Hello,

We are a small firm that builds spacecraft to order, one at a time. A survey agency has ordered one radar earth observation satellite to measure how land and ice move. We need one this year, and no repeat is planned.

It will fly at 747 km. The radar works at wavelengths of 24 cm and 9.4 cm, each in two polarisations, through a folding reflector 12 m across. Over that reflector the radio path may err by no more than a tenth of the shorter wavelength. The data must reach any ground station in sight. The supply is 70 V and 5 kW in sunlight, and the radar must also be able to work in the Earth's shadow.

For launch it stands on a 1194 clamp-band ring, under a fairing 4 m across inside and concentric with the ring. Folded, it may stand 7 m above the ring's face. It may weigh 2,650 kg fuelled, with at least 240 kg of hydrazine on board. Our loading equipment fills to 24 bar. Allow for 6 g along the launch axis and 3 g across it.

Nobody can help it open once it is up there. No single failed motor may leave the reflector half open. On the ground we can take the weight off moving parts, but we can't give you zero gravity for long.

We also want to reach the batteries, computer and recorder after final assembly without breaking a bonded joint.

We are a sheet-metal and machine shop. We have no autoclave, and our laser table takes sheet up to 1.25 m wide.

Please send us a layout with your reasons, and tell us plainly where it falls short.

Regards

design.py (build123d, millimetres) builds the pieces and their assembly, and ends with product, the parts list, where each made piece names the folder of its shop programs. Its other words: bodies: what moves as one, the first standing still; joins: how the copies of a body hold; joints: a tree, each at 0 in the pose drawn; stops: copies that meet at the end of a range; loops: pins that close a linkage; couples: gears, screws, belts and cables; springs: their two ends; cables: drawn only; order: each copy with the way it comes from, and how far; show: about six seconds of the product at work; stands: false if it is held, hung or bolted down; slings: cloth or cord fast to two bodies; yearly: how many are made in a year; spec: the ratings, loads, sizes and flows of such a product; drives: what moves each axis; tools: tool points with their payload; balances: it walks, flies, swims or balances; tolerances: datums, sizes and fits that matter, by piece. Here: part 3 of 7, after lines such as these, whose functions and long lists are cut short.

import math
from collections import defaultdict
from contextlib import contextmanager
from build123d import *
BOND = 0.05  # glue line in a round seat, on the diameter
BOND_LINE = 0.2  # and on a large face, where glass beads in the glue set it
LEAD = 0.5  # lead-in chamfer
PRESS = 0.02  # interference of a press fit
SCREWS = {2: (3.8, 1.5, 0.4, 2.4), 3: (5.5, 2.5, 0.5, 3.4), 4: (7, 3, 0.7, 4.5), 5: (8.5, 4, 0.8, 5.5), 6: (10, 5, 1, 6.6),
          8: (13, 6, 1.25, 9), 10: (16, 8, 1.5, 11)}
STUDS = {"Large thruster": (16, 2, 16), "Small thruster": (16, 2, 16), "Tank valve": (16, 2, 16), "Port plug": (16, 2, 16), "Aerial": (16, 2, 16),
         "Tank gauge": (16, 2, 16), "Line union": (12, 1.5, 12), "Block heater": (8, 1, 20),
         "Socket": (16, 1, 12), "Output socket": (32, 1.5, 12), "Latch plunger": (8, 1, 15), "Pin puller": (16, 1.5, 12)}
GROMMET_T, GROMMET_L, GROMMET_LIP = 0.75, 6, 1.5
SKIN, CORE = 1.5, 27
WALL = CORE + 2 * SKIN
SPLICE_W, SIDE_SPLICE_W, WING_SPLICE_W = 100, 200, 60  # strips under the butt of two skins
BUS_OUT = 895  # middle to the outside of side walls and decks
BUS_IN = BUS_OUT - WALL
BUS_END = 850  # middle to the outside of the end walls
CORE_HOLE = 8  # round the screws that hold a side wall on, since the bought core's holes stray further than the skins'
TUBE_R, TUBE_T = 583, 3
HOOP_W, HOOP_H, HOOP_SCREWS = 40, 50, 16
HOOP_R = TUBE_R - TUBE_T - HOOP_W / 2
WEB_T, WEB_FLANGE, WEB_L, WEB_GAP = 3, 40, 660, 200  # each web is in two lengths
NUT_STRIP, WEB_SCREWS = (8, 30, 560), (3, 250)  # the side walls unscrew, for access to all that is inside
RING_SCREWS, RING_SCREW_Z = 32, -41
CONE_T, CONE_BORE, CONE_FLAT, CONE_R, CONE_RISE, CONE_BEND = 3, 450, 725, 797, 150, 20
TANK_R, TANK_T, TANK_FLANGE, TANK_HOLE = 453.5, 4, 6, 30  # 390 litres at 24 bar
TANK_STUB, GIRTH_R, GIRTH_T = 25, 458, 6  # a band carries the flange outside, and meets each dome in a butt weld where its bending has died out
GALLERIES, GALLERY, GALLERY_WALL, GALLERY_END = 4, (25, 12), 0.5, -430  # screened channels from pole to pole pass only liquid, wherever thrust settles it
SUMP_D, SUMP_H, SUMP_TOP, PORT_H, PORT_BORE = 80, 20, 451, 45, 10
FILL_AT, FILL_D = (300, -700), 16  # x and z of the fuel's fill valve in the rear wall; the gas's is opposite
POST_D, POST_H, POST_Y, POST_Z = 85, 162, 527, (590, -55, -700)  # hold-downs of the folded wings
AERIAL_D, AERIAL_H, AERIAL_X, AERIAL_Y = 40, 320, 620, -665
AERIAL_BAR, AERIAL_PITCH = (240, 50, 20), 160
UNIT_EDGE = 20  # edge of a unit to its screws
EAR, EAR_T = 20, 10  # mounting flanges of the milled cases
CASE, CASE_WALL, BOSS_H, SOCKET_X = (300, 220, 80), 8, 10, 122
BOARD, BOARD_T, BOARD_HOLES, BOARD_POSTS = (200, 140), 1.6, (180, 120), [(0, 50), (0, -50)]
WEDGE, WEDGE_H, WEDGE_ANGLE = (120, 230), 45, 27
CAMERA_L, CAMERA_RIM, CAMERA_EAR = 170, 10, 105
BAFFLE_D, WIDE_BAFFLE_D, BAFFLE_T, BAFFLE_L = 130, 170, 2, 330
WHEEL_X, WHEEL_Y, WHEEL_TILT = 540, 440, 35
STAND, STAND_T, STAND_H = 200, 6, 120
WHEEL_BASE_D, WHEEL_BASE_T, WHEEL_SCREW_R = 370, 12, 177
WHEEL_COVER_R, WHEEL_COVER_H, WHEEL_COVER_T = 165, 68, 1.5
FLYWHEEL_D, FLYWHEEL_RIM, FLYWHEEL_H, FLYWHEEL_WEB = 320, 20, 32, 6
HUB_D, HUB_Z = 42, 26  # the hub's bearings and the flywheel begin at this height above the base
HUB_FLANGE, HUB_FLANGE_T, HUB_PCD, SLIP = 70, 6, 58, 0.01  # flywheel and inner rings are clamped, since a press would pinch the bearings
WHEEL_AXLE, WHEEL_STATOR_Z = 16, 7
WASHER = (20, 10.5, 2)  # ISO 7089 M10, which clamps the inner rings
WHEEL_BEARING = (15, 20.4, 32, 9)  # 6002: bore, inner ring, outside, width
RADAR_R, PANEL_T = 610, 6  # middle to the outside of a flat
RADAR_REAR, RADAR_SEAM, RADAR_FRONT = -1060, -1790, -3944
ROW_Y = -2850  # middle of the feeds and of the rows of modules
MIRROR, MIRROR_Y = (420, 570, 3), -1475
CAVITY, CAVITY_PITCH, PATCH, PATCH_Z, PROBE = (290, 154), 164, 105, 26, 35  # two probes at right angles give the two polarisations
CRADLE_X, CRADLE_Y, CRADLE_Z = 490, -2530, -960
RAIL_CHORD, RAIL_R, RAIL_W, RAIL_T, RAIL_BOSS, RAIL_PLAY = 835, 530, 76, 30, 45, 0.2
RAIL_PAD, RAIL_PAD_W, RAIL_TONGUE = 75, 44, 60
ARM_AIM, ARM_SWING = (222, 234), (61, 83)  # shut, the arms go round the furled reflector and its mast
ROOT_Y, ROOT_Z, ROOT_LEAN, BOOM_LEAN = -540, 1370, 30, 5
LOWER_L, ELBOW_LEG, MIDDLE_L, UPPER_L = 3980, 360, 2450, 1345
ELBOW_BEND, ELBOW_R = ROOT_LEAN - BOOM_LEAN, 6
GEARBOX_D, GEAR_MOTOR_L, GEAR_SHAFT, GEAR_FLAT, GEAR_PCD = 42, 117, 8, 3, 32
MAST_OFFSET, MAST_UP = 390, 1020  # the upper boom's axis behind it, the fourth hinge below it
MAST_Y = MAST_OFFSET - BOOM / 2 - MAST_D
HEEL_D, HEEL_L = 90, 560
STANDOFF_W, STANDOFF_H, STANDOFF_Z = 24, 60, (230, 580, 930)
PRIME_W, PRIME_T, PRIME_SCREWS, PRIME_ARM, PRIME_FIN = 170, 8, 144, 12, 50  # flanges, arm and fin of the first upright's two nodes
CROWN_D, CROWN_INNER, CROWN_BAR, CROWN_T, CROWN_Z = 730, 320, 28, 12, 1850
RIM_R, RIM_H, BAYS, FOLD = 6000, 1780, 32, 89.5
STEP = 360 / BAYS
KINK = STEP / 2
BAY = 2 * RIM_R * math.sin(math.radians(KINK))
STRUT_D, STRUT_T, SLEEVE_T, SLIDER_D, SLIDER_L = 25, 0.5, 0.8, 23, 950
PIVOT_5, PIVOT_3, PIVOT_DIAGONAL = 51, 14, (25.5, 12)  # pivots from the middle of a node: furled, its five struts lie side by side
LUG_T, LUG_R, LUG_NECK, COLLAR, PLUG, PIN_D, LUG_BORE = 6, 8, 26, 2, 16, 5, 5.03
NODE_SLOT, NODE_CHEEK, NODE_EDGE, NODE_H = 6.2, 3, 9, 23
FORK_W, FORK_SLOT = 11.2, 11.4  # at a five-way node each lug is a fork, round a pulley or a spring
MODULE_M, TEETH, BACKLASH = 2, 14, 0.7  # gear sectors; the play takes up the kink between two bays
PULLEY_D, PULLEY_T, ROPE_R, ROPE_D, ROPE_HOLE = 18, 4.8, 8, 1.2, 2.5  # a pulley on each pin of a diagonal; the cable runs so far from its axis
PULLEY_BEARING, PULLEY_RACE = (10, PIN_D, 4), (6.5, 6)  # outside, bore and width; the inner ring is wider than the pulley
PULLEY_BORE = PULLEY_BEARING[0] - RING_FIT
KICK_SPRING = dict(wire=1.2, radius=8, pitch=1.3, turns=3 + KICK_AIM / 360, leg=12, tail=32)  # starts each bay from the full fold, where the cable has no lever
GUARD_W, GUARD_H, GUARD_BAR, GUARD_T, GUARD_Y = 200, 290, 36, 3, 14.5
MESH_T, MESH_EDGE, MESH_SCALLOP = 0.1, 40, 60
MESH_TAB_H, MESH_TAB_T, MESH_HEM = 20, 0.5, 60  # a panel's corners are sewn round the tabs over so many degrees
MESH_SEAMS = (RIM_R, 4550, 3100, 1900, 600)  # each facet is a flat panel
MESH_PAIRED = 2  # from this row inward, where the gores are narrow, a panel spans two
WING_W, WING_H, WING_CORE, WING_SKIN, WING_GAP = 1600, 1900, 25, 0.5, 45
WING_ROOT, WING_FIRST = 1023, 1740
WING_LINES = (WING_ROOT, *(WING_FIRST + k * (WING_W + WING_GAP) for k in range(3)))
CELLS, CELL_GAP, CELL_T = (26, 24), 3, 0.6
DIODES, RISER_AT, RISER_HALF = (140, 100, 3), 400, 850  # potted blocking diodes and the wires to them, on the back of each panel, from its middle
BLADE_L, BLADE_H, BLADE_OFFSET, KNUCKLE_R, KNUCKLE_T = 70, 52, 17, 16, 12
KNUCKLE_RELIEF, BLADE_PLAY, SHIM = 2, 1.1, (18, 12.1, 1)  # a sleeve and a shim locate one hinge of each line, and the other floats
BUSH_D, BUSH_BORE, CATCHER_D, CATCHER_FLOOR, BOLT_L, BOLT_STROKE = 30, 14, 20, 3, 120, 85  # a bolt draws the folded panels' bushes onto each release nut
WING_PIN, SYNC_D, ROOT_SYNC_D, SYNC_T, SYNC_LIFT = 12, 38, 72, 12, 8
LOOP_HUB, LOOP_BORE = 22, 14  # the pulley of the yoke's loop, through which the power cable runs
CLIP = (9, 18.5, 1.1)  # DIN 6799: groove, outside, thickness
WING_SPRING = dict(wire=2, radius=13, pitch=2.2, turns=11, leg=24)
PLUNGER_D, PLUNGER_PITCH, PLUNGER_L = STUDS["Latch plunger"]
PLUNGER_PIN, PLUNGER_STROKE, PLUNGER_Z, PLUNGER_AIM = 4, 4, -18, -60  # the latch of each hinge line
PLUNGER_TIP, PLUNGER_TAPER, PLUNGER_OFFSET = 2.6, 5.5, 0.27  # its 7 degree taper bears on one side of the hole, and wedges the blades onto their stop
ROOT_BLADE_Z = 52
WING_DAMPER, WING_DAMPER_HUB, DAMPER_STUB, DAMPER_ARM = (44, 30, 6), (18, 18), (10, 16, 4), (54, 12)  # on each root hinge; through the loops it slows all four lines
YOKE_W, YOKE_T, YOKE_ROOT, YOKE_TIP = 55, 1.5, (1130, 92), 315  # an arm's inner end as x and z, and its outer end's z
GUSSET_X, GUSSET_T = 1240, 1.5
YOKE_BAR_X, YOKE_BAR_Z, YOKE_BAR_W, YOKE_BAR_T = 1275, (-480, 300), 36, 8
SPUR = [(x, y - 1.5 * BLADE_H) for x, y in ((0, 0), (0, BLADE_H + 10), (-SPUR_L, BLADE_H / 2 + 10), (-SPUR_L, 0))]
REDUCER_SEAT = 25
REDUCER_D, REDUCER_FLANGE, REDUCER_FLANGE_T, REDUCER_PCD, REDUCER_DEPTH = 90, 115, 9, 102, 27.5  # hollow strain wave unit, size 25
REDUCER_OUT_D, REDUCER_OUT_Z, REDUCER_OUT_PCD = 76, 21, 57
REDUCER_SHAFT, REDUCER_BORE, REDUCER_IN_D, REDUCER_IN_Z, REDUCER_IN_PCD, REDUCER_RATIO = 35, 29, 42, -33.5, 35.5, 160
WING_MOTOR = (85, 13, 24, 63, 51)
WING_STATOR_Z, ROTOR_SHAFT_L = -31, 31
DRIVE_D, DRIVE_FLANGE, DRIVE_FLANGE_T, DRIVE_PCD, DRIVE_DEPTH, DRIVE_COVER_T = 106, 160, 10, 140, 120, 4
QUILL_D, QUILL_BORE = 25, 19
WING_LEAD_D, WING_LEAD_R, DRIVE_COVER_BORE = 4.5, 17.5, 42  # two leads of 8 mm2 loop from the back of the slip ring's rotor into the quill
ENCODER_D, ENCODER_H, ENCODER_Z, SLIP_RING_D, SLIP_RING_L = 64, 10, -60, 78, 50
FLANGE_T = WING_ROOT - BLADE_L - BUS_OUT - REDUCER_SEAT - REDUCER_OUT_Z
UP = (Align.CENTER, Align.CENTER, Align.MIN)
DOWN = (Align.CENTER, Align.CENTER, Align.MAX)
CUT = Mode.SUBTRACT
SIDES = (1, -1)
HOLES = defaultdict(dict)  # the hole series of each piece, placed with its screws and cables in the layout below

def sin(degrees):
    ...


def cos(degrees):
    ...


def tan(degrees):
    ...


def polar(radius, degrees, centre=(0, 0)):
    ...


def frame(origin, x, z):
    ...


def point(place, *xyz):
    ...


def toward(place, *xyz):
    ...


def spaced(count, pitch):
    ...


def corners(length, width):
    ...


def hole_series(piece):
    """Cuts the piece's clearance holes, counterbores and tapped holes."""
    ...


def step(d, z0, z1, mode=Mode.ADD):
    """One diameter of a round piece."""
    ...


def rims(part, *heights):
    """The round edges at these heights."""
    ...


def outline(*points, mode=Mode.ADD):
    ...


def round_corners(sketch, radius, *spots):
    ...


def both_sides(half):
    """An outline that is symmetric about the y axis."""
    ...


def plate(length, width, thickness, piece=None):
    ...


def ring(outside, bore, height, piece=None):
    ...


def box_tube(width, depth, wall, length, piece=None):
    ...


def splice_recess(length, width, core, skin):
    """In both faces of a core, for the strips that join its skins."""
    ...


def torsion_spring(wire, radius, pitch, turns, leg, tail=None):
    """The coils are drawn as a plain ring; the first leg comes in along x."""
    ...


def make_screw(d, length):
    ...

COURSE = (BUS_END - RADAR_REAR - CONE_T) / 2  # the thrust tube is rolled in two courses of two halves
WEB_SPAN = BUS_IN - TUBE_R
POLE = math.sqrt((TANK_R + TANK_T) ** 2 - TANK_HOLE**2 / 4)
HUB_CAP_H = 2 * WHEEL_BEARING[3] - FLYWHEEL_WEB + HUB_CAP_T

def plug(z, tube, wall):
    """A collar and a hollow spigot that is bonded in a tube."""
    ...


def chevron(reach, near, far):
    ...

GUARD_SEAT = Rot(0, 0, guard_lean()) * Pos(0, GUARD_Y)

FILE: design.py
def node(reach, slot, piece, pad=False):
    with BuildPart() as clevis:
        with BuildSketch():
            for side in SIDES:
                chevron(reach + NODE_EDGE, side * slot / 2, side * (slot / 2 + NODE_CHEEK))
            if pad:  # carries the guard
                foot = (slot / 2 + NODE_CHEEK) / cos(KINK) - 16 * tan(KINK)
                outline((-16, foot - 1), (0, foot), (16, foot - 1), (16, foot), *(tuple(point(GUARD_SEAT, x, 0))[:2] for x in (6, -6)), (-16, foot))
                with Locations((0, 0.5)):  # room for the tips of the teeth
                    Circle(slot / 2, mode=CUT)
        extrude(amount=NODE_H)
        extrude(clevis.faces().group_by(Axis.Z)[0], amount=NODE_EDGE)
        if pad:
            fillet([e for e in clevis.edges().filter_by(Axis.Z) if abs(abs(e.center().X) - 16) < 1e-3], 3.5)
        plug(NODE_H, STRUT_D, STRUT_T)
        hole_series(piece)
    return clevis.part


def make_five_way_node():
    return node(PIVOT_5, FORK_SLOT, "Five-way node")


def make_three_way_node():
    return node(PIVOT_3, NODE_SLOT, "Three-way node", pad=True)


def hollow_corners(part, x, low, high):
    """The upright edges at both +x and -x, between two values of y."""
    return [e for e in part.edges().filter_by(Axis.Z) if abs(abs(e.center().X) - x) < 1e-3 and low < e.center().Y < high and e.center().Z < NODE_H]


def make_foot_node():
    """The first upright's five-way node, with a flange on the mast's heel."""
    face, neck = MAST_Y - HEEL_D, STANDOFF_W / 2
    with BuildPart() as fitting:
        add(node(PIVOT_5, FORK_SLOT, None))
        with BuildSketch(Plane.XY.offset(-NODE_EDGE)):
            outline(*both_sides([(neck, FORK_SLOT / 2 + 1), (neck, face - PRIME_T), (PRIME_W / 2, face - PRIME_T), (PRIME_W / 2, face)]))
        extrude(amount=NODE_EDGE + NODE_H)
        fillet(hollow_corners(fitting, neck, 0, face), 3.5)
        hole_series("Foot node")
    return fitting.part


def make_head_node():
    """Its three-way node, with an arm and a flange on the mast, and a fin for the crown."""
    flange, neck = MAST_Y - PRIME_T, 8
    with BuildPart() as fitting:
        add(node(PIVOT_3, NODE_SLOT, None, pad=True))
        with BuildSketch(Plane.XY.offset(-NODE_EDGE)) as arm:
            outline(*both_sides([(neck, NODE_SLOT), (neck, 24), (PRIME_W / 4 + 10, flange), (PRIME_W / 2, flange), (PRIME_W / 2, MAST_Y)]))
            round_corners(arm, 8, *both_sides([(neck, 24), (PRIME_W / 4 + 10, flange)]))
        extrude(amount=PRIME_ARM)
        with BuildSketch(Plane.XY.offset(-NODE_EDGE)):
            outline(*both_sides([(PRIME_W / 2, flange), (PRIME_W / 2, MAST_Y)]))
            outline(*both_sides([(CROWN_T / 2, -PRIME_FIN), (CROWN_T / 2, -NODE_SLOT / 2 - 1.5)]))
        extrude(amount=NODE_EDGE + NODE_H)
        fillet(hollow_corners(fitting, CROWN_T / 2, -20, 0) + hollow_corners(fitting, neck, 0, 20), 3.2)
        hole_series("Head node")
    return fitting.part


def tooth_flank(side):
    """Three points of an involute flank of the tooth on the x axis, from root to tip."""
    pitch = MODULE_M * TEETH / 2
    base = pitch * cos(20)

    def involute(radius):
        angle = math.acos(min(base / radius, 1))
        return math.degrees(math.tan(angle) - angle)

    half = 90 / TEETH - math.degrees(BACKLASH / 4 / pitch) + involute(pitch)
    return [polar(r, side * (half - involute(r))) for r in (base, pitch + 0.2 * MODULE_M, pitch + 0.8 * MODULE_M)]


def eye():
    Circle(LUG_R)
    Rectangle(2 * LUG_R, LUG_NECK, align=(Align.CENTER, Align.MIN))


def gear_lug(phase):
    """It has teeth only on the side that rolls, so that the furled diagonal passes it."""
    left, right = tooth_flank(1), tooth_flank(-1)
    tooth = Face(Wire([Edge.make_line((0, 0), right[0]), Edge.make_three_point_arc(*right), Edge.make_line(right[2], left[2]),
                       Edge.make_three_point_arc(*left[::-1]), Edge.make_line(left[0], (0, 0))]))
    with BuildPart() as fitting:
        with BuildSketch(Plane.XZ):
            eye()
            Circle(MODULE_M * (TEETH / 2 - 1.2))
            for k in range(-1, 5):
                add(tooth, rotation=-90 + (k + phase) * 360 / TEETH)
            Circle(LUG_BORE / 2, mode=CUT)
        extrude(amount=LUG_T / 2, both=True)
        plug(LUG_NECK, STRUT_D, STRUT_T)
    return fitting.part


def make_gear_lug():
    return gear_lug(0.25)


def make_mating_gear_lug():
    return gear_lug(-0.25)


def forked_lug(tube, wall, piece):
    with BuildPart() as fitting:
        with BuildSketch(Plane.XZ):
            eye()
            Circle(LUG_BORE / 2, mode=CUT)
        extrude(amount=FORK_W / 2, both=True)
        Box(4 * LUG_R, NODE_SLOT, 2 * LUG_NECK, mode=CUT)
        plug(LUG_NECK, tube, wall)
        hole_series(piece)
    return fitting.part


def make_longeron_lug():
    return forked_lug(STRUT_D, STRUT_T, "Longeron lug")


def make_sleeve_lug():
    return forked_lug(STRUT_D, SLEEVE_T, "Sleeve lug")


def make_slider_lug():
    return forked_lug(SLIDER_D, STRUT_T, "Slider lug")


def make_cable_pulley():
    with BuildPart() as pulley:
        step(PULLEY_D, -PULLEY_T / 2, PULLEY_T / 2)
        with BuildSketch():
            Circle(PULLEY_D / 2)
            Circle(ROPE_R - ROPE_D / 2, mode=CUT)
        extrude(amount=1.25, both=True, mode=CUT)  # wide enough for the kink between two bays
        Hole(PULLEY_BORE / 2)
    return pulley.part


def make_pulley_bearing():
    (outside, bore, width), (race, wide) = PULLEY_BEARING, PULLEY_RACE
    with BuildPart() as bearing:
        step(outside, -width / 2, width / 2)
        step(race, -wide / 2, wide / 2)
        Hole(bore / 2)
    return bearing.part


def make_kick_off_spring():
    return torsion_spring(**KICK_SPRING)


def make_guard():
    top, tip = -STRUT_D / 2, GUARD_H - STRUT_D / 2
    with BuildPart() as guard:
        with BuildSketch() as shape:
            outline(*both_sides([(GUARD_W / 2 - 12, top), (GUARD_W / 2, 5), (GUARD_W / 2, 45), (STRUT_D / 2, tip)]))
            outline((GUARD_BAR - GUARD_W / 2, 55), (GUARD_W / 2 - GUARD_BAR, 55), (0, tip - GUARD_BAR), mode=CUT)
            fillet(shape.vertices(), 8)
        extrude(amount=GUARD_T)
    return guard.part


TAB_R = STRUT_D / 2 + BOND + MESH_TAB_T


def make_mesh_tab():
    with BuildPart() as tab:
        with BuildSketch():
            Circle(TAB_R)
            Circle(TAB_R - MESH_TAB_T, mode=CUT)
            split(bisect_by=Plane.YZ)
        extrude(amount=MESH_TAB_H)
    return tab.part


AXIS_Z = RAIL_TONGUE + RAIL_PAD_W / 2 - CRADLE_Z - RAIL_CHORD * sum(map(sin, ARM_AIM))  # the middle of the bus above the tip of the open cradle
SAT = Pos(0, 0, AXIS_Z)
# Each boom frame has x along the hinge, z along the boom and y toward its back.
ROOT = SAT * Pos(0, ROOT_Y, ROOT_Z) * Rot(-ROOT_LEAN, 0, 0)
ELBOW = ROOT * Pos(0, 0, LOWER_L + ELBOW_LEG) * Rot(ELBOW_BEND / 2, 0, 0)
MIDDLE = ELBOW * Rot(ELBOW_BEND / 2, 0, 0) * Pos(0, 0, ELBOW_LEG)
UPPER = MIDDLE * Pos(0, 0, MIDDLE_L)
MAST = UPPER * Pos(0, -MAST_OFFSET, MAST_UP)
RIM = MAST * Pos(0, -RIM_R, 0)


def offset_paraboloid():
    """The mesh is cut off-centre from a paraboloid whose focus is the middle of the feeds. Gives the tilt of its axis and its rise."""
    _, aside, below = (RIM.inverse() * SAT * Pos(0, ROW_Y, RADAR_R + PATCH_Z)).position
    rise = 0
    for _ in range(9):
        tilt = math.degrees(math.atan2(aside, MESH_EDGE + 2 * rise - below))
        focal = (MESH_EDGE + rise - below) * cos(tilt)
        rise = RIM_R**2 / (4 * focal) * cos(tilt)
    return tilt, rise, focal


MESH_TILT, MESH_RISE, FOCAL = offset_paraboloid()


def on_mesh(radius, degrees):
    """A point of the paraboloid, in the rim's frame; outward it is lifted by the mean sag of a flat facet."""
    x, y = polar(radius, degrees)
    height = MESH_RISE * (1 - (radius / RIM_R) ** 2)
    return Vector(x, y / cos(MESH_TILT) + height * tan(MESH_TILT), MESH_EDGE + height + (BAY * radius / RIM_R) ** 2 / (24 * FOCAL))


def seam(k):
    """The knots of the seam that begins on the k-th upright's tab."""
    tab, share = Vector(*polar(RIM_R - TAB_R, 90 + k * STEP)), 0
    for _ in range(9):
        x, y = tab.X, (tab.Y - share * MESH_RISE * (1 - (MESH_SEAMS[1] / RIM_R) ** 2) * tan(MESH_TILT)) * cos(MESH_TILT)
        share = (RIM_R - math.hypot(x, y)) / (RIM_R - MESH_SEAMS[1])
    edge, *knots = (on_mesh(radius, math.degrees(math.atan2(y, x))) for radius in MESH_SEAMS)
    return [edge + (knots[0] - edge) * share, *knots]


def knots(k):
    """Every other seam ends where it meets the first wide panel; its cord goes on along their middle."""
    if k % 2:
        return seam(k)
    own, left, right = seam(k), seam(k - 1)[MESH_PAIRED:], seam(k + 1)[MESH_PAIRED:]
    end = Axis(own[MESH_PAIRED], own[MESH_PAIRED] - own[MESH_PAIRED - 1]).intersect(Plane(left[0], z_dir=(right[0] - left[0]).cross(left[1] - left[0])))
    return [*own[:MESH_PAIRED], end, *((a + b) / 2 for a, b in zip(left[1:], right[1:]))]


KNOTS = [knots(k) for k in range(BAYS)]


def facet(gore, row):
    """The plane and the corners of a mesh panel. The gores of the rim's second half mirror those of the first, and take the same panels turned over."""
    seams = (gore, gore + 1)[:: 1 if gore < BAYS / 2 else -1] if row < MESH_PAIRED else (gore - 1, gore + 1)[:: 1 if gore <= BAYS / 2 else -1]
    first, second = (KNOTS[k % BAYS] for k in seams)
    spots = [first[row], second[row], second[row + 1], first[row + 1]]
    plane = Plane(spots[0], spots[1] - spots[0], (spots[1] - spots[0]).cross(spots[3] - spots[0]))
    spots[1:1] = [KNOTS[gore][row]] * (row == MESH_PAIRED)
    return plane, [tuple(plane.to_local_coords(spot))[:2] for spot in spots]


def hem(plane, k, turn):
    """The middle and the end of the arc with which a panel lies on the k-th upright's tab."""
    spots = (polar(TAB_R, 270 + k * STEP + turn * share, polar(RIM_R, 90 + k * STEP)) for share in (0.5, 1))
    return [tuple(plane.to_local_coords(Axis(spot, (0, 0, 1)).intersect(plane)))[:2] for spot in spots]


def make_mesh_panel(gore, row):
    plane, spots = facet(gore, row)
    with BuildPart() as panel:
        with BuildSketch():
            with BuildLine():
                Polyline(*spots[1:], spots[0])
                if row:
                    Line(*spots[:2])
                else:  # the edge hangs in a scallop between two tabs
                    first, second = hem(plane, gore, -MESH_HEM), hem(plane, gore + 1, MESH_HEM)
                    ThreePointArc(spots[0], *first)
                    ThreePointArc(spots[1], *second)
                    SagittaArc(first[1], second[1], MESH_SCALLOP)
            make_face()
        extrude(amount=MESH_T / 2, both=True)
    return panel.part


def make_mesh_centre():
    with BuildPart() as panel:
        with BuildSketch():
            outline(*((line[-1].X, line[-1].Y) for line in KNOTS[1::2]))
        extrude(amount=MESH_T / 2, both=True)
    return panel.part


# ---------------------------------------------------------------- Wings

BLADE_Z = (WING_H - BLADE_H) / 2
TANG = BLADE_L - WING_GAP / 2
BEAM_X = WING_FIRST - WING_GAP / 2 - YOKE_W / 2
LOOP_Z = ROOT_BLADE_Z + BLADE_H / 2 + SYNC_LIFT  # the plane of the yoke's loop
STACK_Y = (WING_W + WING_GAP) / 2 - (WING_FIRST - WING_ROOT) - BLADE_OFFSET  # the middle of the folded panels
HOLD_DOWNS = [(end * POST_Y - STACK_Y, z) for end in SIDES for z in POST_Z]


def wing_skin(half):
    with BuildPart() as skin:
        with BuildSketch():
            with Locations((half * WING_W / 4, 0)):
                Rectangle(WING_W / 2, WING_H)
            with Locations(*HOLD_DOWNS):
                Circle(BUSH_D / 2 + 0.25, mode=CUT)
        extrude(amount=WING_SKIN)
    return skin.part


def make_wing_skin():
    return wing_skin(-1)


def make_second_wing_skin():
    return wing_skin(1)


def make_wing_splice():
    return plate(WING_SPLICE_W, WING_H, WING_SKIN)


def wing_core(notches, pockets=()):
    with BuildPart() as core:
        with BuildSketch():
            Rectangle(WING_W, WING_H)
            with Locations(*notches):
                Rectangle(2 * TANG, 2 * BLADE_H, mode=CUT)
            for z in pockets:
                with Locations((-WING_W / 2, z)):
                    Rectangle(2 * TANG, SYNC_T, mode=CUT)
            with Locations(*HOLD_DOWNS):
                Circle((BUSH_D + BOND_LINE) / 2, mode=CUT)
        extrude(amount=WING_CORE)
        splice_recess(WING_SPLICE_W + 1, WING_H, WING_CORE, WING_SKIN)
    return core.part


def make_wing_core():
    return wing_core(corners(WING_W, WING_H), spaced(2, 2 * (LOOP_Z + SYNC_T)))


def make_wing_tip_core():
    return wing_core(corners(WING_W, WING_H)[2:])


def solar_cells(up):
    width, height = WING_W - 8, WING_H - 8
    with BuildPart() as module:
        for plane, span, count, mode in ((Plane.XZ, width, CELLS[0], Mode.ADD), (Plane.YZ, height, CELLS[1], Mode.INTERSECT)):
            with BuildSketch(plane):
                Rectangle(span, CELL_T, align=(Align.CENTER, Align.MIN))
                with Locations(*((x, CELL_T) for x in spaced(count - 1, span / count))):
                    Rectangle(CELL_GAP, CELL_T, mode=CUT)
            extrude(amount=height, both=True, mode=mode)
        with Locations(*((x, up * z) for x, z in HOLD_DOWNS)):
            Hole(BUSH_D / 2 + 3)
    return module.part


def make_solar_cells():
    return solar_cells(1)


def make_mirrored_solar_cells():
    return solar_cells(-1)


def make_diode_strip():
    with BuildPart() as strip:
        with BuildSketch():
            RectangleRounded(*DIODES[:2], 6)
        extrude(amount=DIODES[2])
    return strip.part


def make_hold_down_bush():
    return ring(BUSH_D, BUSH_BORE, 2 * BLADE_OFFSET)


def make_bolt_catcher():
    top = CATCHER_FLOOR + BOLT_STROKE + 10
    with BuildPart() as catcher:
        step(BUSH_D, 0, CATCHER_FLOOR)
        step(CATCHER_D, 0, top + 1)
        step(16.2, CATCHER_FLOOR, top, CUT)
        step(10.2, 0, top, CUT)
        step(10, top, top + 1, CUT)  # takes the key
    return catcher.part


def make_hold_down_bolt():  # as it stands after release, drawn back by its spring
    with BuildPart() as bolt:
        with Locations((0, 0, CATCHER_FLOOR + BOLT_STROKE)):
            add(make_screw(10, BOLT_L))
    return bolt.part


def hinge_blade(piece):
    """A quarter round the pin, whose flat faces stop the hinge."""
    back, inside = -BLADE_OFFSET - WING_CORE / 2, BLADE_H / 2 - KNUCKLE_T
    with BuildPart() as blade:
        with BuildSketch():
            outline((0, 0), (0, back), (BLADE_L, back), (BLADE_L, back + WING_CORE), (WING_GAP / 2, back + WING_CORE), (WING_GAP / 2, 0))
        extrude(amount=BLADE_H / 2, both=True)
        step(2 * (KNUCKLE_R + KNUCKLE_RELIEF), -BLADE_H / 2, BLADE_PLAY - inside, CUT)
        step(2 * (WING_SPRING["radius"] + WING_SPRING["wire"]), -inside, inside, CUT)
        step(2 * KNUCKLE_R, inside, BLADE_H / 2)
        Hole(WING_PIN / 2)
        hole_series(piece)
    return blade.part


def make_hinge_blade():
    return hinge_blade("Hinge blade")


def make_root_blade():
    return hinge_blade("Root blade")


def pulley_pin(pulley):
    top, clip = BLADE_H / 2, -BLADE_H / 2 - BLADE_PLAY
    low, high = (top + SYNC_LIFT + side * SYNC_T / 2 for side in (-1, 1))
    with BuildPart() as pin:
        step(WING_PIN - 0.05, clip - 4, top)
        step(WING_PIN + 0.03, top - KNUCKLE_T, top)
        step(20, top, low)
        step(pulley, low, high)
        chamfer(rims(pin, clip - 4, high), LEAD)
        for z, d, width in ((clip - CLIP[2], CLIP[0], CLIP[2]), (top + SYNC_LIFT - 2, pulley - 6, 4)):
            with BuildSketch(Plane.XY.offset(z)):
                Circle(pulley / 2)
                Circle(d / 2, mode=CUT)
            extrude(amount=width, mode=CUT)
    return pin.part


def make_pulley_pin():
    return pulley_pin(SYNC_D)


def make_root_pulley_pin():
    return pulley_pin(ROOT_SYNC_D)


def make_damper_pin():
    top, clip = BLADE_H / 2, -BLADE_H / 2 - BLADE_PLAY
    (d, length, flat), head = DAMPER_STUB, BLADE_H / 2 + WING_DAMPER[2] - 2
    with BuildPart() as pin:
        step(WING_PIN - 0.05, clip - 4, top)
        step(WING_PIN + 0.03, top - KNUCKLE_T, top)
        step(20, top, head)
        step(d, head, head + length)
        chamfer(rims(pin, clip - 4, head + length), LEAD)
        with BuildSketch(Plane.XY.offset(clip - CLIP[2])):
            Circle(WING_PIN)
            Circle(CLIP[0] / 2, mode=CUT)
        extrude(amount=CLIP[2], mode=CUT)
        with Locations((0, flat + d / 2, head + 1.5)):
            Box(d, d, length, align=UP, mode=CUT)
    return pin.part


def make_wing_damper():  # its arm stands on the end of the root blade
    (d, height, lift), (reach, thickness) = WING_DAMPER, DAMPER_ARM
    with BuildPart() as case:
        step(d, lift, lift + height)
        chamfer(rims(case, lift + height), 2)
        for near, low in ((WING_GAP / 2 + 1, 0), (0, lift)):
            with Locations((-reach, -BLADE_OFFSET, low)):
                Box(reach - near, WING_CORE - 4, thickness - low, align=(Align.MIN, Align.CENTER, Align.MIN))
        step(WING_DAMPER_HUB[0] + 0.2, lift, lift + WING_DAMPER_HUB[1] + 0.1, CUT)
        hole_series("Wing damper")
    return case.part


def make_wing_damper_rotor():
    (d, length, flat), lift = DAMPER_STUB, WING_DAMPER[2]
    with BuildPart() as hub:
        step(WING_DAMPER_HUB[0], lift, lift + WING_DAMPER_HUB[1])
        with BuildSketch(Plane.XY.offset(lift)):
            Circle(d / 2 + 0.03)
            with Locations((0, flat + 0.02)):
                Rectangle(d, d, align=(Align.CENTER, Align.MIN), mode=CUT)
        extrude(amount=length, mode=CUT)
    return hub.part


def make_loop_pulley():
    with BuildPart() as pulley:
        step(SYNC_D, -SYNC_T / 2, SYNC_T / 2)
        step(LOOP_HUB - BOND, SYNC_T / 2, 1.5 * SYNC_T)
        with BuildSketch():
            Circle(SYNC_D / 2)
            Circle(SYNC_D / 2 - 3, mode=CUT)
        extrude(amount=2, both=True, mode=CUT)
        Hole(LOOP_BORE / 2)
        chamfer(rims(pulley, -SYNC_T / 2, 1.5 * SYNC_T), LEAD)
    return pulley.part


def make_loop_bracket():
    near, back = WING_CORE / 2 - BLADE_OFFSET, -BLADE_OFFSET - WING_CORE / 2
    with BuildPart() as bracket:
        with BuildSketch() as shape:
            Circle(KNUCKLE_R)
            outline(polar(KNUCKLE_R, 235), (WING_GAP / 2, back), (BLADE_L, back), (BLADE_L, near), (WING_GAP / 2 - 5, near), polar(KNUCKLE_R, 0))
            round_corners(shape, 5, (WING_GAP / 2 - 5, near))
            Circle(LOOP_HUB / 2, mode=CUT)
        extrude(amount=SYNC_T)
    return bracket.part


SLEEVE_L = BLADE_H - 2 * KNUCKLE_T - 0.1


def make_hinge_sleeve():
    return ring(20, WING_PIN + 0.2, SLEEVE_L)


def make_shim():
    return ring(*SHIM)


def make_latch_plunger():
    with BuildPart() as sleeve:
        step(PLUNGER_D, -PLUNGER_L, 0)
        Hole(PLUNGER_PIN / 2 + 0.03)
        Box(1.2, 10, 1.5, align=DOWN, mode=CUT)  # driver slot
    return sleeve.part


def make_plunger_pin():
    with BuildPart() as pin:
        with Locations((0, 0, -PLUNGER_L - PLUNGER_STROKE)):
            Cone(PLUNGER_TIP / 2, PLUNGER_PIN / 2, PLUNGER_TAPER, align=UP)
        step(PLUNGER_PIN, PLUNGER_TAPER - PLUNGER_L - PLUNGER_STROKE, -2)
        step(2.5, -8, -2, CUT)  # takes the key that pulls it
    return pin.part


def make_wing_spring():
    return torsion_spring(**WING_SPRING)


def make_yoke_beam():
    return box_tube(YOKE_W, WING_CORE, YOKE_T, WING_H - 2 * BLADE_H, "Yoke beam")


ARM_RUN, ARM_RISE = BEAM_X - YOKE_W / 2 - YOKE_ROOT[0], YOKE_TIP - YOKE_ROOT[1]
ARM_L, ARM_SPLAY = math.hypot(ARM_RUN, ARM_RISE), math.degrees(math.atan2(ARM_RISE, ARM_RUN))


def make_yoke_arm():
    with BuildPart() as arm:
        add(box_tube(YOKE_W, WING_CORE, YOKE_T, ARM_L + YOKE_W))
        split(bisect_by=Plane(Pos(0, 0, ARM_L) * Rot(0, ARM_SPLAY, 0)), keep=Keep.BOTTOM)
    return arm.part


def make_yoke_gusset():
    edge, neck = YOKE_ROOT[1] + YOKE_W / 2 / cos(ARM_SPLAY), ROOT_BLADE_Z + BLADE_H / 2 - 2
    half = [(WING_ROOT + WING_GAP / 2, neck), (WING_ROOT + ROOT_SYNC_D / 2 + 4, neck), *((x, edge + (x - YOKE_ROOT[0]) * tan(ARM_SPLAY)) for x in (YOKE_ROOT[0] - 20, GUSSET_X))]
    with BuildPart() as gusset:
        with BuildSketch():
            outline(*half, *((x, -z) for x, z in half[::-1]))
        extrude(amount=GUSSET_T)
    return gusset.part


def make_fishplate():
    return plate(YOKE_W, 3 * BLADE_H, GUSSET_T)


def make_spur_plate():
    with BuildPart() as spur:
        with BuildSketch():
            Rectangle(YOKE_W, 3 * BLADE_H)
            outline(*SPUR)
        extrude(amount=GUSSET_T)
    return spur.part


def make_spur_core():
    with BuildPart() as core:
        with BuildSketch():
            outline(*SPUR)
            Rectangle(YOKE_W + 1, 4 * BLADE_H, mode=CUT)
        extrude(amount=WING_CORE)
    return core.part


def make_drive_housing():
    outside, stack = WING_MOTOR[:2]
    with BuildPart() as housing:
        step(DRIVE_D, -DRIVE_DEPTH, 0)
        step(DRIVE_FLANGE, 0, DRIVE_FLANGE_T)
        step(REDUCER_FLANGE + 3, 0, REDUCER_SEAT)
        Hole(outside / 2 - 2)
        step(REDUCER_D + 0.03, REDUCER_SEAT - 30, REDUCER_SEAT, CUT)
        step(outside + BOND, -DRIVE_DEPTH, WING_STATOR_Z + stack, CUT)
        chamfer(rims(housing, -DRIVE_DEPTH, REDUCER_SEAT), LEAD)
        hole_series("Drive housing")
    return housing.part


def make_drive_cover():
    return ring(DRIVE_D, DRIVE_COVER_BORE, DRIVE_COVER_T, "Drive cover")


def make_drive_flange():
    with BuildPart() as flange:
        with BuildSketch():
            RectangleRounded(2 * ROOT_BLADE_Z + BLADE_H + 4, REDUCER_OUT_D, 20)
            Circle(QUILL_D / 2, mode=CUT)
        extrude(amount=FLANGE_T)
        hole_series("Drive flange")
    return flange.part


QUILL_L = DRIVE_DEPTH - 2 + REDUCER_SEAT + REDUCER_OUT_Z + FLANGE_T


def make_quill():
    with BuildPart() as quill:
        step(QUILL_D - 0.03, 0, QUILL_L)
        step(QUILL_D + 2 * PRESS, QUILL_L - FLANGE_T, QUILL_L)
        chamfer(rims(quill, 0, QUILL_L), LEAD)
        Hole(QUILL_BORE / 2)
    return quill.part


def make_rotor_shaft():
    with BuildPart() as shaft:
        step(WING_MOTOR[4] - 0.03, -ROTOR_SHAFT_L, 0)
        step(WING_MOTOR[4] + 5, WING_STATOR_Z + WING_MOTOR[1] + 2 - REDUCER_SEAT - REDUCER_IN_Z, 4)
        step(REDUCER_IN_D + 0.03, 0, 4, CUT)
        Hole(REDUCER_BORE / 2)
        chamfer(rims(shaft, -ROTOR_SHAFT_L, 4), LEAD)
        hole_series("Rotor shaft")
    return shaft.part


def make_reducer():
    with BuildPart() as case:
        step(REDUCER_D, -REDUCER_DEPTH, REDUCER_OUT_Z - 1)
        chamfer(rims(case, -REDUCER_DEPTH, REDUCER_OUT_Z - 1), 0.8)
        step(REDUCER_FLANGE, 0, REDUCER_FLANGE_T)
        with PolarLocations(REDUCER_PCD / 2, 12):
            Hole(2.25)
        step(REDUCER_OUT_D + 0.4, 2, REDUCER_OUT_Z, CUT)
        Hole(REDUCER_SHAFT / 2 + 0.2)
    return case.part


def make_reducer_output():
    with BuildPart() as output:
        step(REDUCER_OUT_D, 2.3, REDUCER_OUT_Z)
        Hole(REDUCER_SHAFT / 2 + 0.45)
        hole_series("Reducer output")
    return output.part


def make_reducer_input():
    with BuildPart() as shaft:
        step(REDUCER_SHAFT, REDUCER_IN_Z, REDUCER_OUT_Z - 1)
        step(REDUCER_IN_D, REDUCER_IN_Z, -REDUCER_DEPTH - 0.4)
        Hole(REDUCER_BORE / 2)
        hole_series("Reducer input")
    return shaft.part


def make_encoder_ring():
    return ring(ENCODER_D, QUILL_D, ENCODER_H)


def make_encoder_reader():
    with BuildPart() as reader:
        add(ring(WING_MOTOR[0], ENCODER_D + 1, ENCODER_H))
        Box(WING_MOTOR[0], 30, ENCODER_H, align=(Align.MIN, Align.CENTER, Align.MIN), mode=Mode.INTERSECT)
    return reader.part


def make_slip_ring():
    return ring(SLIP_RING_D, 45.2, SLIP_RING_L, "Slip ring")


def make_slip_ring_rotor():
    return ring(45, QUILL_D, SLIP_RING_L)


def make_yoke_bar():
    return plate(YOKE_BAR_W, YOKE_BAR_Z[1] - YOKE_BAR_Z[0], YOKE_BAR_T)


# ---------------------------------------------------------------- Struts: tubes whose ends are sawn to lie flat on what they join

CRADLE = SAT * frame((-CRADLE_X, CRADLE_Y, CRADLE_Z), (1, 0, 0), (0, -1, 0))
STRUTS = {}  # piece: diameter, wall, length, and the normals of its two ends


def strut(piece):
    d, wall, length, near, far = STRUTS[piece]
    with BuildPart() as tube:
        step(d, -2 * d, length + 2 * d)
        if wall:
            Hole(d / 2 - wall)
        split(bisect_by=Plane((0, 0, 0), z_dir=near), keep=Keep.TOP)
        split(bisect_by=Plane((0, 0, length), z_dir=far), keep=Keep.BOTTOM)
    return tube.part


def make_left_bipod_strut():
    return strut("Left bipod strut")


def make_right_bipod_strut():
    return strut("Right bipod strut")


def make_cross_strut():
    return strut("Cross strut")


def make_drag_strut():
    return strut("Drag strut")


def make_upper_brace():
    return strut("Upper brace")


def make_lower_brace():
    return strut("Lower brace")


def make_long_tripod_leg():
    return strut("Long tripod leg")


def make_short_tripod_leg():
    return strut("Short tripod leg")


def make_low_tripod_leg():
    return strut("Low tripod leg")


def make_side_fork_leg():
    return strut("Side fork leg")


def make_top_fork_leg():
    return strut("Top fork leg")


# ---------------------------------------------------------------- Layout: every copy, in the order of assembly

PLACES, PLACE_OF, BENCH_OF = defaultdict(list), {}, {}
BODIES, JOINS, ORDER = defaultdict(list, bus=[]), [], []
JOINTS, LOOPS, COUPLES, STOPS, SPRINGS, SLINGS, DRIVES, CABLES = ([] for _ in range(8))
BENCH, MOVING = [ORDER], ["bus"]


@contextmanager
def body(name):
    """What is put within moves with this body."""
    MOVING.append(name)
    yield
    MOVING.pop()


@contextmanager
def group(name, way, travel=60, **how):
    """What is put within is built aside first, and then comes from that way as one."""
    BENCH.append([])
    yield
    steps = BENCH.pop()
    name = f"{name} {len(PLACE_OF)}"
    BENCH[-1] += [{"group": name, "steps": steps}, {"put": ["@" + name], **(how or {"from": list(Vector(way).normalized()), "travel": travel})}]


def put(piece, place, way=(0, 0, 1), travel=60, on=None, **joins):
    """The next copy. way: where it comes from, in its own coordinates, or a Vector in the product's; None if it comes with the copy before."""
    PLACES[piece].append(place)
    copy = f"{piece}-{len(PLACES[piece])}"
    PLACE_OF[copy], BENCH_OF[copy] = place, BENCH[-1]
    BODIES[on or MOVING[-1]].append(copy)
    for how, others in joins.items():
        JOINS.extend([copy, other, how] for other in ([others] if isinstance(others, str) else others))
    if way is None:
        BENCH[-1][-1]["put"].append(copy)
    elif not BENCH[-1]:
        BENCH[-1].append({"put": [copy]})
    else:
        BENCH[-1].append({"put": [copy], "from": list((way if isinstance(way, Vector) else toward(place, *way)).normalized()), "travel": travel})
    return copy


def hole(copies, place, d, depth, pitch=0):
    """A hole that runs from the place toward its -z, in each of these copies."""
    for copy in [copies] if isinstance(copies, str) else copies:
        local = PLACE_OF[copy].inverse() * place
        key = tuple(round(v, 1) for v in (*point(local, 0, 0, -depth / 2), d, depth))
        HOLES[copy.rpartition("-")[0]].setdefault(key, (local, d, depth, pitch))


def screw(d, length, place, grip, through=(), into=(), sink=0):
    """A cap screw with its clearance holes over the grip, its counterbore, and its thread beyond."""
    head, _, pitch, clearance = SCREWS[d]
    hole(through, place, clearance, grip)
    if sink:
        hole(through, place * Pos(0, 0, sink), head + 1, sink)
    hole(into, place * Pos(0, 0, -grip), d, length - grip + 2 * pitch, pitch)
    return put(f"Screw M{d}x{length}", place, travel=length)


def grommet(wall, at, out, d, length=GROMMET_L, after=None):
    """Lines a cable's hole. It goes in straight after its wall, or after the copy that is named."""
    piece = f"Grommet {d}x{length}"
    GROMMETS[piece] = d, length
    if all((place.position - at).length > 1 for place in PLACES[piece]):
        put(piece, Location(Plane(at, z_dir=out)), travel=length + 2, on=next(name for name in BODIES if wall in BODIES[name]), glue=wall)
        steps = BENCH_OF[after or wall]
        steps.insert(next(k for k, done in enumerate(steps, 1) if (after or wall) in done.get("put", ())), BENCH[-1].pop())


def through_hatch(copy, travel=40, dip=0):
    """The screw just put comes in through a hatch of the radar structure. dip: it passes so much lower, under the pylon's ribs."""
    moves = [toward(PLACE_OF[copy], 0, 0, travel), *[Vector(0, 0, -dip)] * bool(dip)]
    moves.append(point(flat(3, MIRROR_Y), 0, 0, -300) - sum(moves, PLACE_OF[copy].position))
    BENCH[-1][-1] = {"put": [copy], "path": [list(move) for move in (*moves, toward(flat(3, MIRROR_Y), 0, 0, 400))]}


def put_backing(place, tube, way):
    """A tapped strip comes in from that way, through the tube's open end, and is bonded to its wall."""
    strip = put("Backing strip", place, glue=tube)
    BENCH[-1][-1] = {"put": [strip], "path": [list(toward(place, 0, 0, 20)), list(way)]}
    return strip


def thread_in(piece, place, into, depth=20):
    """A bought part that screws in."""
    d, pitch, _ = STUDS[piece]
    hole(into, place, d, depth, pitch)
    return put(piece, place, travel=depth)


def put_strut(piece, d, wall, start, near, end, far, way, **joins):
    """A strut from one face to another, each given by a point and its normal."""
    axis = (end - start).normalized()
    near, far = (n if n.dot(axis) > 0 else -n for n in (Vector(near).normalized(), Vector(far).normalized()))
    place = frame(start, near - axis * near.dot(axis), axis)
    back = Location((0, 0, 0), place.orientation).inverse()
    STRUTS[piece] = (d, wall, (end - start).length, point(back, *near), point(back, *far))
    return put(piece, place, way, **joins)


def hinge(name, on, moves, place, axis=(0, 0, 1), **more):
    JOINTS.append({"name": name, "type": "hinge", "on": on, "moves": moves, "at": list(place.position), "axis": list(toward(place, *axis)), **more})

def drive(joint, by, rated, peak, speed, **more):
    DRIVES.append({"joint": joint, "by": by, "rated": rated, "peak": peak, "speed": speed, **more})


def put_spring(piece, sizes, place, way, first, second):
    copy = put(piece, place, way, on=first)
    last = place * Rot(0, 0, 360 * sizes["turns"]) * Pos(0, 0, sizes["turns"] * sizes["pitch"])
    SPRINGS.append({"copy": copy, "from": [first, list(point(place, -sizes["leg"], -sizes["radius"], 0))], "to": [second, list(point(last, sizes.get("tail", sizes["leg"]), -sizes["radius"], 0))]})
    return copy


def put_bearing(name, place, inner, shaft, outer, seat):
    """A ball bearing: each ring with its body and what it is pressed on or in, if it isn't clamped."""
    put(f"{name} bearing inner", place, on=inner, press=shaft or ())
    put(f"{name} bearing outer", place, None, on=outer, press=seat)


def put_gear_motor(piece, place, turns, carrier, grip, length, sink=0):
    motor = put(piece, place, (0, 0, -1))
    shaft = put(f"{piece} shaft", place, None, on=turns)
    for k in range(4):
        screw(4, length, place * Pos(*polar(GEAR_PCD / 2, 45 + 90 * k), grip), grip, carrier, sink=sink)
    return [motor, shaft]


def put_set_screw(shaft, hub, reach):
    """A set screw on the flat of a gear motor's shaft."""
    hole(hub, shaft * Rot(0, 90, 0) * Pos(0, 0, reach), 4, reach - 2, SCREWS[4][2])
    put("Set screw", shaft * Rot(0, 90, 0) * Pos(0, 0, GEAR_FLAT + 8), travel=reach)


FLIP = Rot(180, 0, 0)
TURN = Rot(0, 180, 0)
X, Y, Z = Vector(1, 0, 0), Vector(0, 1, 0), Vector(0, 0, 1)
PART = {}  # copies that later stages and the harness refer to
SOCKETS, GROMMETS = {}, {}


def sandwich(place, core, splice, halves, strips=(0,)):
    """A bus wall from z = 0 to WALL. Gives a function that names its layers at a place: the core, the skins, and the splices if it is near their butt."""
    middle = put(core, place * Pos(0, 0, SKIN))
    splices = {way: [put(splice, place * Pos(0, y, z), toward(place, 0, 0, way), glue=middle) for y in strips] for z, way in ((SKIN, -1), (CORE, 1))}
    skins = [[put(piece, place * Pos(0, 0, z) * at, toward(place, 0, 0, way), glue=[middle, *splices[way]]) for z, way in ((0, -1), (SKIN + CORE, 1))] for piece, at, _ in halves]

    def layers(at):
        here = (place.inverse() * at).position
        near = abs(here.dot(halves[0][2])) < SIDE_SPLICE_W / 2 and len(strips) == 1
        return [middle, *(skin for pair, half in zip(skins, halves) if here.dot(half[2]) > -1 for skin in pair), *(splices[-1] + splices[1] if near else ())]

    return layers


def bolt_on(copy, place, layers, spots):
    """Screws through a wall into what stands on it at the place."""
    for x, y in spots:
        at = place * Pos(x, y, -WALL) * FLIP
        screw(6, 40, at, WALL, layers(at), copy)


def wall_screw(place, layers, grip, into):
    """Holds a side wall on the bus: close in the skins, and free in the potted core."""
    core, *sheets = layers
    hole(core, place, CORE_HOLE, WALL)
    screw(6, 40, place, grip, sheets, into)


def unit_feet(size):
    return corners(size[0] - 2 * UNIT_EDGE, size[1] - 2 * UNIT_EDGE)


def star_sensor(place, through, grip, wide=False):
    head, tube, hood = ("Wide star camera", "Wide baffle", "Wide hood") if wide else ("Star camera", "Baffle", "Hood")
    wedge = put("Sensor wedge", place)
    for y in spaced(2, 80):
        screw(6, 40, place * Pos(25, y, -grip) * FLIP, grip, through, wedge)
    seat = place * Pos(0, 0, WEDGE_H) * Rot(0, -WEDGE_ANGLE, 0)
    camera = put(head, seat)
    for y in spaced(2, 2 * CAMERA_EAR):
        screw(6, 20, seat * Pos(0, y, EAR_T), EAR_T, camera, wedge)
    sight = seat * Pos(CAMERA_L / 2, 0, (WIDE_BAFFLE_D if wide else BAFFLE_D) / 2 + CAMERA_RIM) * Rot(0, 90, 0)
    baffle = put(tube, sight, glue=camera)
    put(hood, sight * Pos(0, 0, BAFFLE_L), glue=baffle)


def aerial(place, layers):
    post = put("Aerial post", place)
    screw(8, 45, place * Pos(0, 0, -WALL) * FLIP, WALL, layers(place), post)
    bar = put("Aerial bar", place * Pos(0, 0, AERIAL_H), glue=post)
    top = place * Pos(0, 0, AERIAL_H + AERIAL_BAR[2])
    screw(8, 30, top, AERIAL_BAR[2], bar, post)
    for x in spaced(2, AERIAL_PITCH):
        thread_in("Aerial", top * Pos(x, 0, 0), bar)


def reaction_wheel(name, foot, skin):
    stand = put("Wheel stand", foot, glue=skin)
    place = foot * Pos(0, 0, STAND_H) * Rot(0, WHEEL_TILT, 0) * Pos(0, 0, WHEEL_BASE_T)
    width = WHEEL_BEARING[3]
    with group(name, toward(place, 0, 0, 1)):
        base = PART[name] = put("Wheel base", place, glue=stand)
        axle = put("Wheel axle", place, press=base)
        stator = put("Wheel stator", place * Pos(0, 0, WHEEL_STATOR_Z), glue=base)
        with group("flywheel", toward(place, 0, 0, 1)), body(name):
            hub = put("Wheel hub", place)
            rotor = put("Wheel rotor", place * Pos(0, 0, WHEEL_STATOR_Z), (0, 0, -1), glue=hub)
            wheel = put("Flywheel", place * Pos(0, 0, HUB_Z))
            for k in range(2):
                put_bearing("Wheel", place * Pos(0, 0, HUB_Z + k * width), "bus", None, name, hub)
            cap, grip = put("Hub cap", place * Pos(0, 0, HUB_Z + FLYWHEEL_WEB)), FLYWHEEL_WEB + HUB_CAP_H
            for k in range(6):
                screw(4, 30, place * Pos(*polar(HUB_PCD / 2, 60 * k), HUB_Z + grip), grip, [cap, wheel], hub)
        put("Washer", place * Pos(0, 0, HUB_Z + 2 * width))
        screw(10, 16, place * Pos(0, 0, HUB_Z + 2 * width + WASHER[2]), WASHER[2] + 0.5, into=axle)
        cover = put("Wheel cover", place * Pos(0, 0, WHEEL_COVER_H) * FLIP, (0, 0, -1), 80)
        for k in range(4):
            screw(5, 12, place * Pos(*polar(WHEEL_SCREW_R, 45 + 90 * k), WHEEL_COVER_T), WHEEL_COVER_T, cover, base)
    hinge(name, "bus", name, place * Pos(0, 0, HUB_Z + width))
    drive(name, [stator, rotor], 0.12, 0.17, 21000)  # at the driver's 1.75 and 2.5 A


def electronics_box(name, board, place, layers):
    with group(name, toward(place, 0, 0, 1)):
        case = put("Electronics case", place)
        seat = place * Pos(0, 0, CASE[2] - CASE_WALL - BOSS_H) * FLIP
        card = put(board, seat, travel=80)
        for x, y in corners(*BOARD_HOLES):
            screw(3, 10, seat * Pos(x, y, BOARD_T), BOARD_T, card, case)
        for piece, x in (("Socket", -SOCKET_X), ("Output socket", SOCKET_X)):
            SOCKETS[name, x > 0] = thread_in(piece, place * Pos(x, 0, CASE[2]), case, 14)
    bolt_on(case, place, layers, corners(CASE[0] + EAR, CASE[1] - 2 * EAR))


def wing_drive(name, wing, layers):
    """Frameless motor, strain wave reducer, position sensor and slip ring."""
    place = wing * frame((BUS_OUT, 0, 0), Z, X)
    out, back = toward(place, 0, 0, 1), (0, 0, -1)
    seat = place * Pos(0, 0, REDUCER_SEAT)
    face = seat * Pos(0, 0, REDUCER_OUT_Z)
    output, motor = f"{name} drive", f"{name} motor"
    with group(output, out, 160):
        housing = PART[name, "housing"] = put("Drive housing", place)
        stator = put("Drive stator", place * Pos(0, 0, WING_STATOR_Z), back, 120, glue=housing)
        with group("reducer", out, 80):
            reducer = put("Reducer", seat)
            slow = put("Reducer output", seat, None, on=output)
            with body(motor):
                fast = put("Reducer input", seat, None)
                shaft = put("Rotor shaft", seat * Pos(0, 0, REDUCER_IN_Z), back)
                for k in range(3):
                    screw(3, 35, seat * Pos(*polar(REDUCER_IN_PCD / 2, 120 * k), REDUCER_IN_Z - ROTOR_SHAFT_L) * FLIP, ROTOR_SHAFT_L, shaft, fast)
                rotor = put("Drive rotor", place * Pos(0, 0, WING_STATOR_Z), back, glue=shaft)
        for k in range(6):
            screw(4, 16, seat * Pos(*polar(REDUCER_PCD / 2, 30 + 60 * k), REDUCER_FLANGE_T), REDUCER_FLANGE_T, into=housing)
        with body(output):
            with group("drive flange", out, 200):
                flange = put("Drive flange", face)
                quill = PART[name, "quill"] = put("Quill", face * Pos(0, 0, FLANGE_T - QUILL_L), back, press=flange)
                for end in SIDES:
                    blade = PART[name, 0, end, "inner"] = put("Root blade", blade_place(wing, 0, end) * TURN, out)
                    for z in (3, 18):
                        screw(5, 20, face * Pos(-end * (ROOT_BLADE_Z + z), 0, 0) * FLIP, FLANGE_T, flange, blade)
            for angle in (60, 90, 120, 240, 270, 300):
                screw(4, 16, face * Pos(*polar(REDUCER_OUT_PCD / 2, angle), FLANGE_T - 1), FLANGE_T - 1, flange, slow, sink=1)
        put("Encoder ring", place * Pos(0, 0, ENCODER_Z), back, 80, on=output, glue=quill)
        put("Encoder reader", place * Pos(0, 0, ENCODER_Z), None, glue=housing)
        rear = place * Pos(0, 0, -DRIVE_DEPTH - DRIVE_COVER_T)
        with group("slip ring", -out):
            brushes = put("Slip ring", place * Pos(0, 0, -DRIVE_DEPTH))
            put("Slip ring rotor", place * Pos(0, 0, 2 - DRIVE_DEPTH), None, on=output, glue=quill)
            cover = PART[name, "cover"] = put("Drive cover", rear, back)
            for x in spaced(2, 62):
                screw(4, 10, rear * Pos(x, 0, 0) * FLIP, DRIVE_COVER_T, cover, brushes)
        for k in range(4):
            screw(4, 10, rear * Pos(*polar((DRIVE_D + WING_MOTOR[0]) / 4, 45 + 90 * k), 0) * FLIP, DRIVE_COVER_T, cover, housing)
    hole(layers(place), place, DRIVE_D + 0.5, WALL)
    bolt_on(housing, place, layers, [polar(DRIVE_PCD / 2, 45 + 90 * k) for k in range(4)])
    hinge(output, "bus", output, face)
    hinge(motor, "bus", motor, seat)
    COUPLES.append({"follows": motor, "drive": output, "ratio": -REDUCER_RATIO, "between": [fast, slow], "unit": True})
    drive(output, [stator, rotor], 67, 150, 1)


def blade_place(wing, line, end):
    """A wing's hinge: its lines fold to the front and to the back in turn."""
    axis = wing * Pos(WING_LINES[line], 0, 0) * (Pos() if line % 2 else FLIP) * Pos(0, BLADE_OFFSET, 0)
    return axis * Pos(0, 0, end * (BLADE_Z if line else ROOT_BLADE_Z))


WINGS = {1: ("right wing", SAT), -1: ("left wing", SAT * TURN)}
ALONG = SAT * frame((0, 0, 0), X, Y)  # z toward the launch ring
TUBE_FRONT = RADAR_REAR + CONE_T
HOOP_SPOTS = [polar(HOOP_R, (k + 0.5) * 360 / HOOP_SCREWS) for k in range(HOOP_SCREWS)]


def bus_core():
    girth = ALONG * Pos(0, 0, TUBE_FRONT + COURSE - HOOP_H / 2)
    rear, front = (girth * Pos(0, 0, -TANK_FLANGE / 2) * turn for turn in (Pos(), FLIP))
    band = []
    for degrees in (45, 225):  # TIG butt welds, right through, and X-rayed
        band.append(put("Tank band", rear * Rot(0, 0, degrees) * Pos(0, 0, -TANK_STUB), (1, 0, 0), weld=band))
    flange = put("Tank flange", girth * Pos(0, 0, -TANK_FLANGE), weld=band)  # a fillet on each side, outside the fuel
    dome = put("Tank half", rear, weld=band)
    with group("galleries", -Y, 2 * TANK_R):
        outlet, arms = put("Tank outlet", rear, weld=dome), []
        hole(outlet, rear * Pos(0, 0, POLE + PORT_H), PORT_BORE, round(POLE + PORT_H - SUMP_TOP + SUMP_H - 5))
        for k in range(GALLERIES):
            turned = rear * Rot(0, 0, k * 360 / GALLERIES)
            hole(outlet, turned * Pos(SUMP_D / 2, 0, SUMP_TOP - 1 - GALLERY[1] / 2) * Rot(0, 90, 0), 8, SUMP_D / 2 - 1)
            arms.append(put("Tank gallery", turned, (1, 0, 0), weld=[outlet, band[k // 2]]))
        put("Gallery ring", rear * Pos(0, 0, GALLERY_END - SKIN), (0, 0, -1), weld=arms)
    dome = put("Tank half", front, travel=TANK_R, weld=band)
    port = put("Tank port", front * Pos(0, 0, POLE), weld=dome)
    PART["valves"] = [thread_in(piece, half * Pos(0, 0, POLE + PORT_H), boss) for piece, half, boss in (("Tank valve", rear, outlet), ("Tank gauge", front, port))]
    for dome in ("Tank half-1", "Tank half-2"):
        put("Tank heater", PLACE_OF[dome], travel=450, glue=dome)
    middle = put("Hoop", girth, travel=600)
    for x, y in HOOP_SPOTS:
        screw(8, 20, girth * Pos(x, y, -TANK_FLANGE) * FLIP, TANK_FLANGE, flange)
    shells = PART["shells"] = {}
    for course, piece in enumerate(("Thrust shell", "Rear thrust shell")):
        with group("course", Y * (2 * course - 1), 700):
            for side in SIDES:
                at = ALONG * Pos(0, 0, TUBE_FRONT + course * COURSE) * Rot(0, 0, 90 - 90 * side)
                shells[course, side] = put(piece, at, (1, 0, 0), glue=middle, weld=shells.get((course, 1), ()))  # TIG, both seams
    PART["front hoop"] = put("Hoop", ALONG * Pos(0, 0, TUBE_FRONT), (0, 0, -1), glue=[shells[0, side] for side in SIDES])
    for quarter in range(4):
        for course, y in enumerate(spaced(2, WEB_L + WEB_GAP)):
            place = ALONG * Rot(0, 0, 90 * quarter) * Pos(TUBE_R, -WEB_FLANGE / 2 - WEB_T, y)
            seats = [shells[course, side] for side in ((1,), SIDES, (-1,), SIDES)[quarter]]
            web = PART["web", quarter, course] = put("Shear web", place, (1, 0, 0), glue=seats)
            if quarter % 2 == 0:
                at = place * Pos(WEB_SPAN - WEB_T - NUT_STRIP[0] / 2, WEB_FLANGE / 2 + WEB_T, -NUT_STRIP[2] / 2)
                PART["nuts", quarter, course] = put("Nut strip", at, (0, 1, 0), glue=web)
    for course, end in enumerate((-1, 1)):
        place = SAT * frame((0, end * (BUS_END - WALL), 0), X, Y * end)
        with group("end wall", Y * end, 260):
            layers = PART["end", end] = sandwich(place, "End core", "End splice", [("End skin", Pos(), X), ("End skin", Rot(0, 0, 180), -X)], spaced(2, BUS_IN + TUBE_R + 2))
        JOINS.extend([layers(place)[0], shells[course, side], "glue"] for side in SIDES)
        for side in SIDES:
            at = SAT * frame((side * BUS_IN, end * (BUS_END - WALL), 0), X * -side, Z * side * end)
            PART["cleat", side, "end", end] = put("Cleat", at, X * side, glue=layers(at)[1])
    band = put("Launch ring", ALONG * Pos(0, 0, BUS_END), glue=[shells[1, side] for side in SIDES])
    for k in range(RING_SCREWS):
        at = ALONG * Rot(0, 0, (k + 0.5) * 360 / RING_SCREWS) * Pos(TUBE_R, 0, BUS_END + RING_SCREW_Z) * Rot(0, 90, 0)
        screw(6, 12, at, TUBE_T + BOND_LINE, shells[1, 1 if at.position.X > 0 else -1], band)
    for side in SIDES:
        at = SAT * frame((side * FILL_AT[0], BUS_END, side * FILL_AT[1]), X, Y)
        hole(layers(at), at, FILL_D, WALL)
        PART["fill", side] = put("Fill valve", at, glue=layers(at)[0])


DECK_KIT = ("Gyro unit", "Transponder", "Positioning receiver", "Attitude sensor unit")
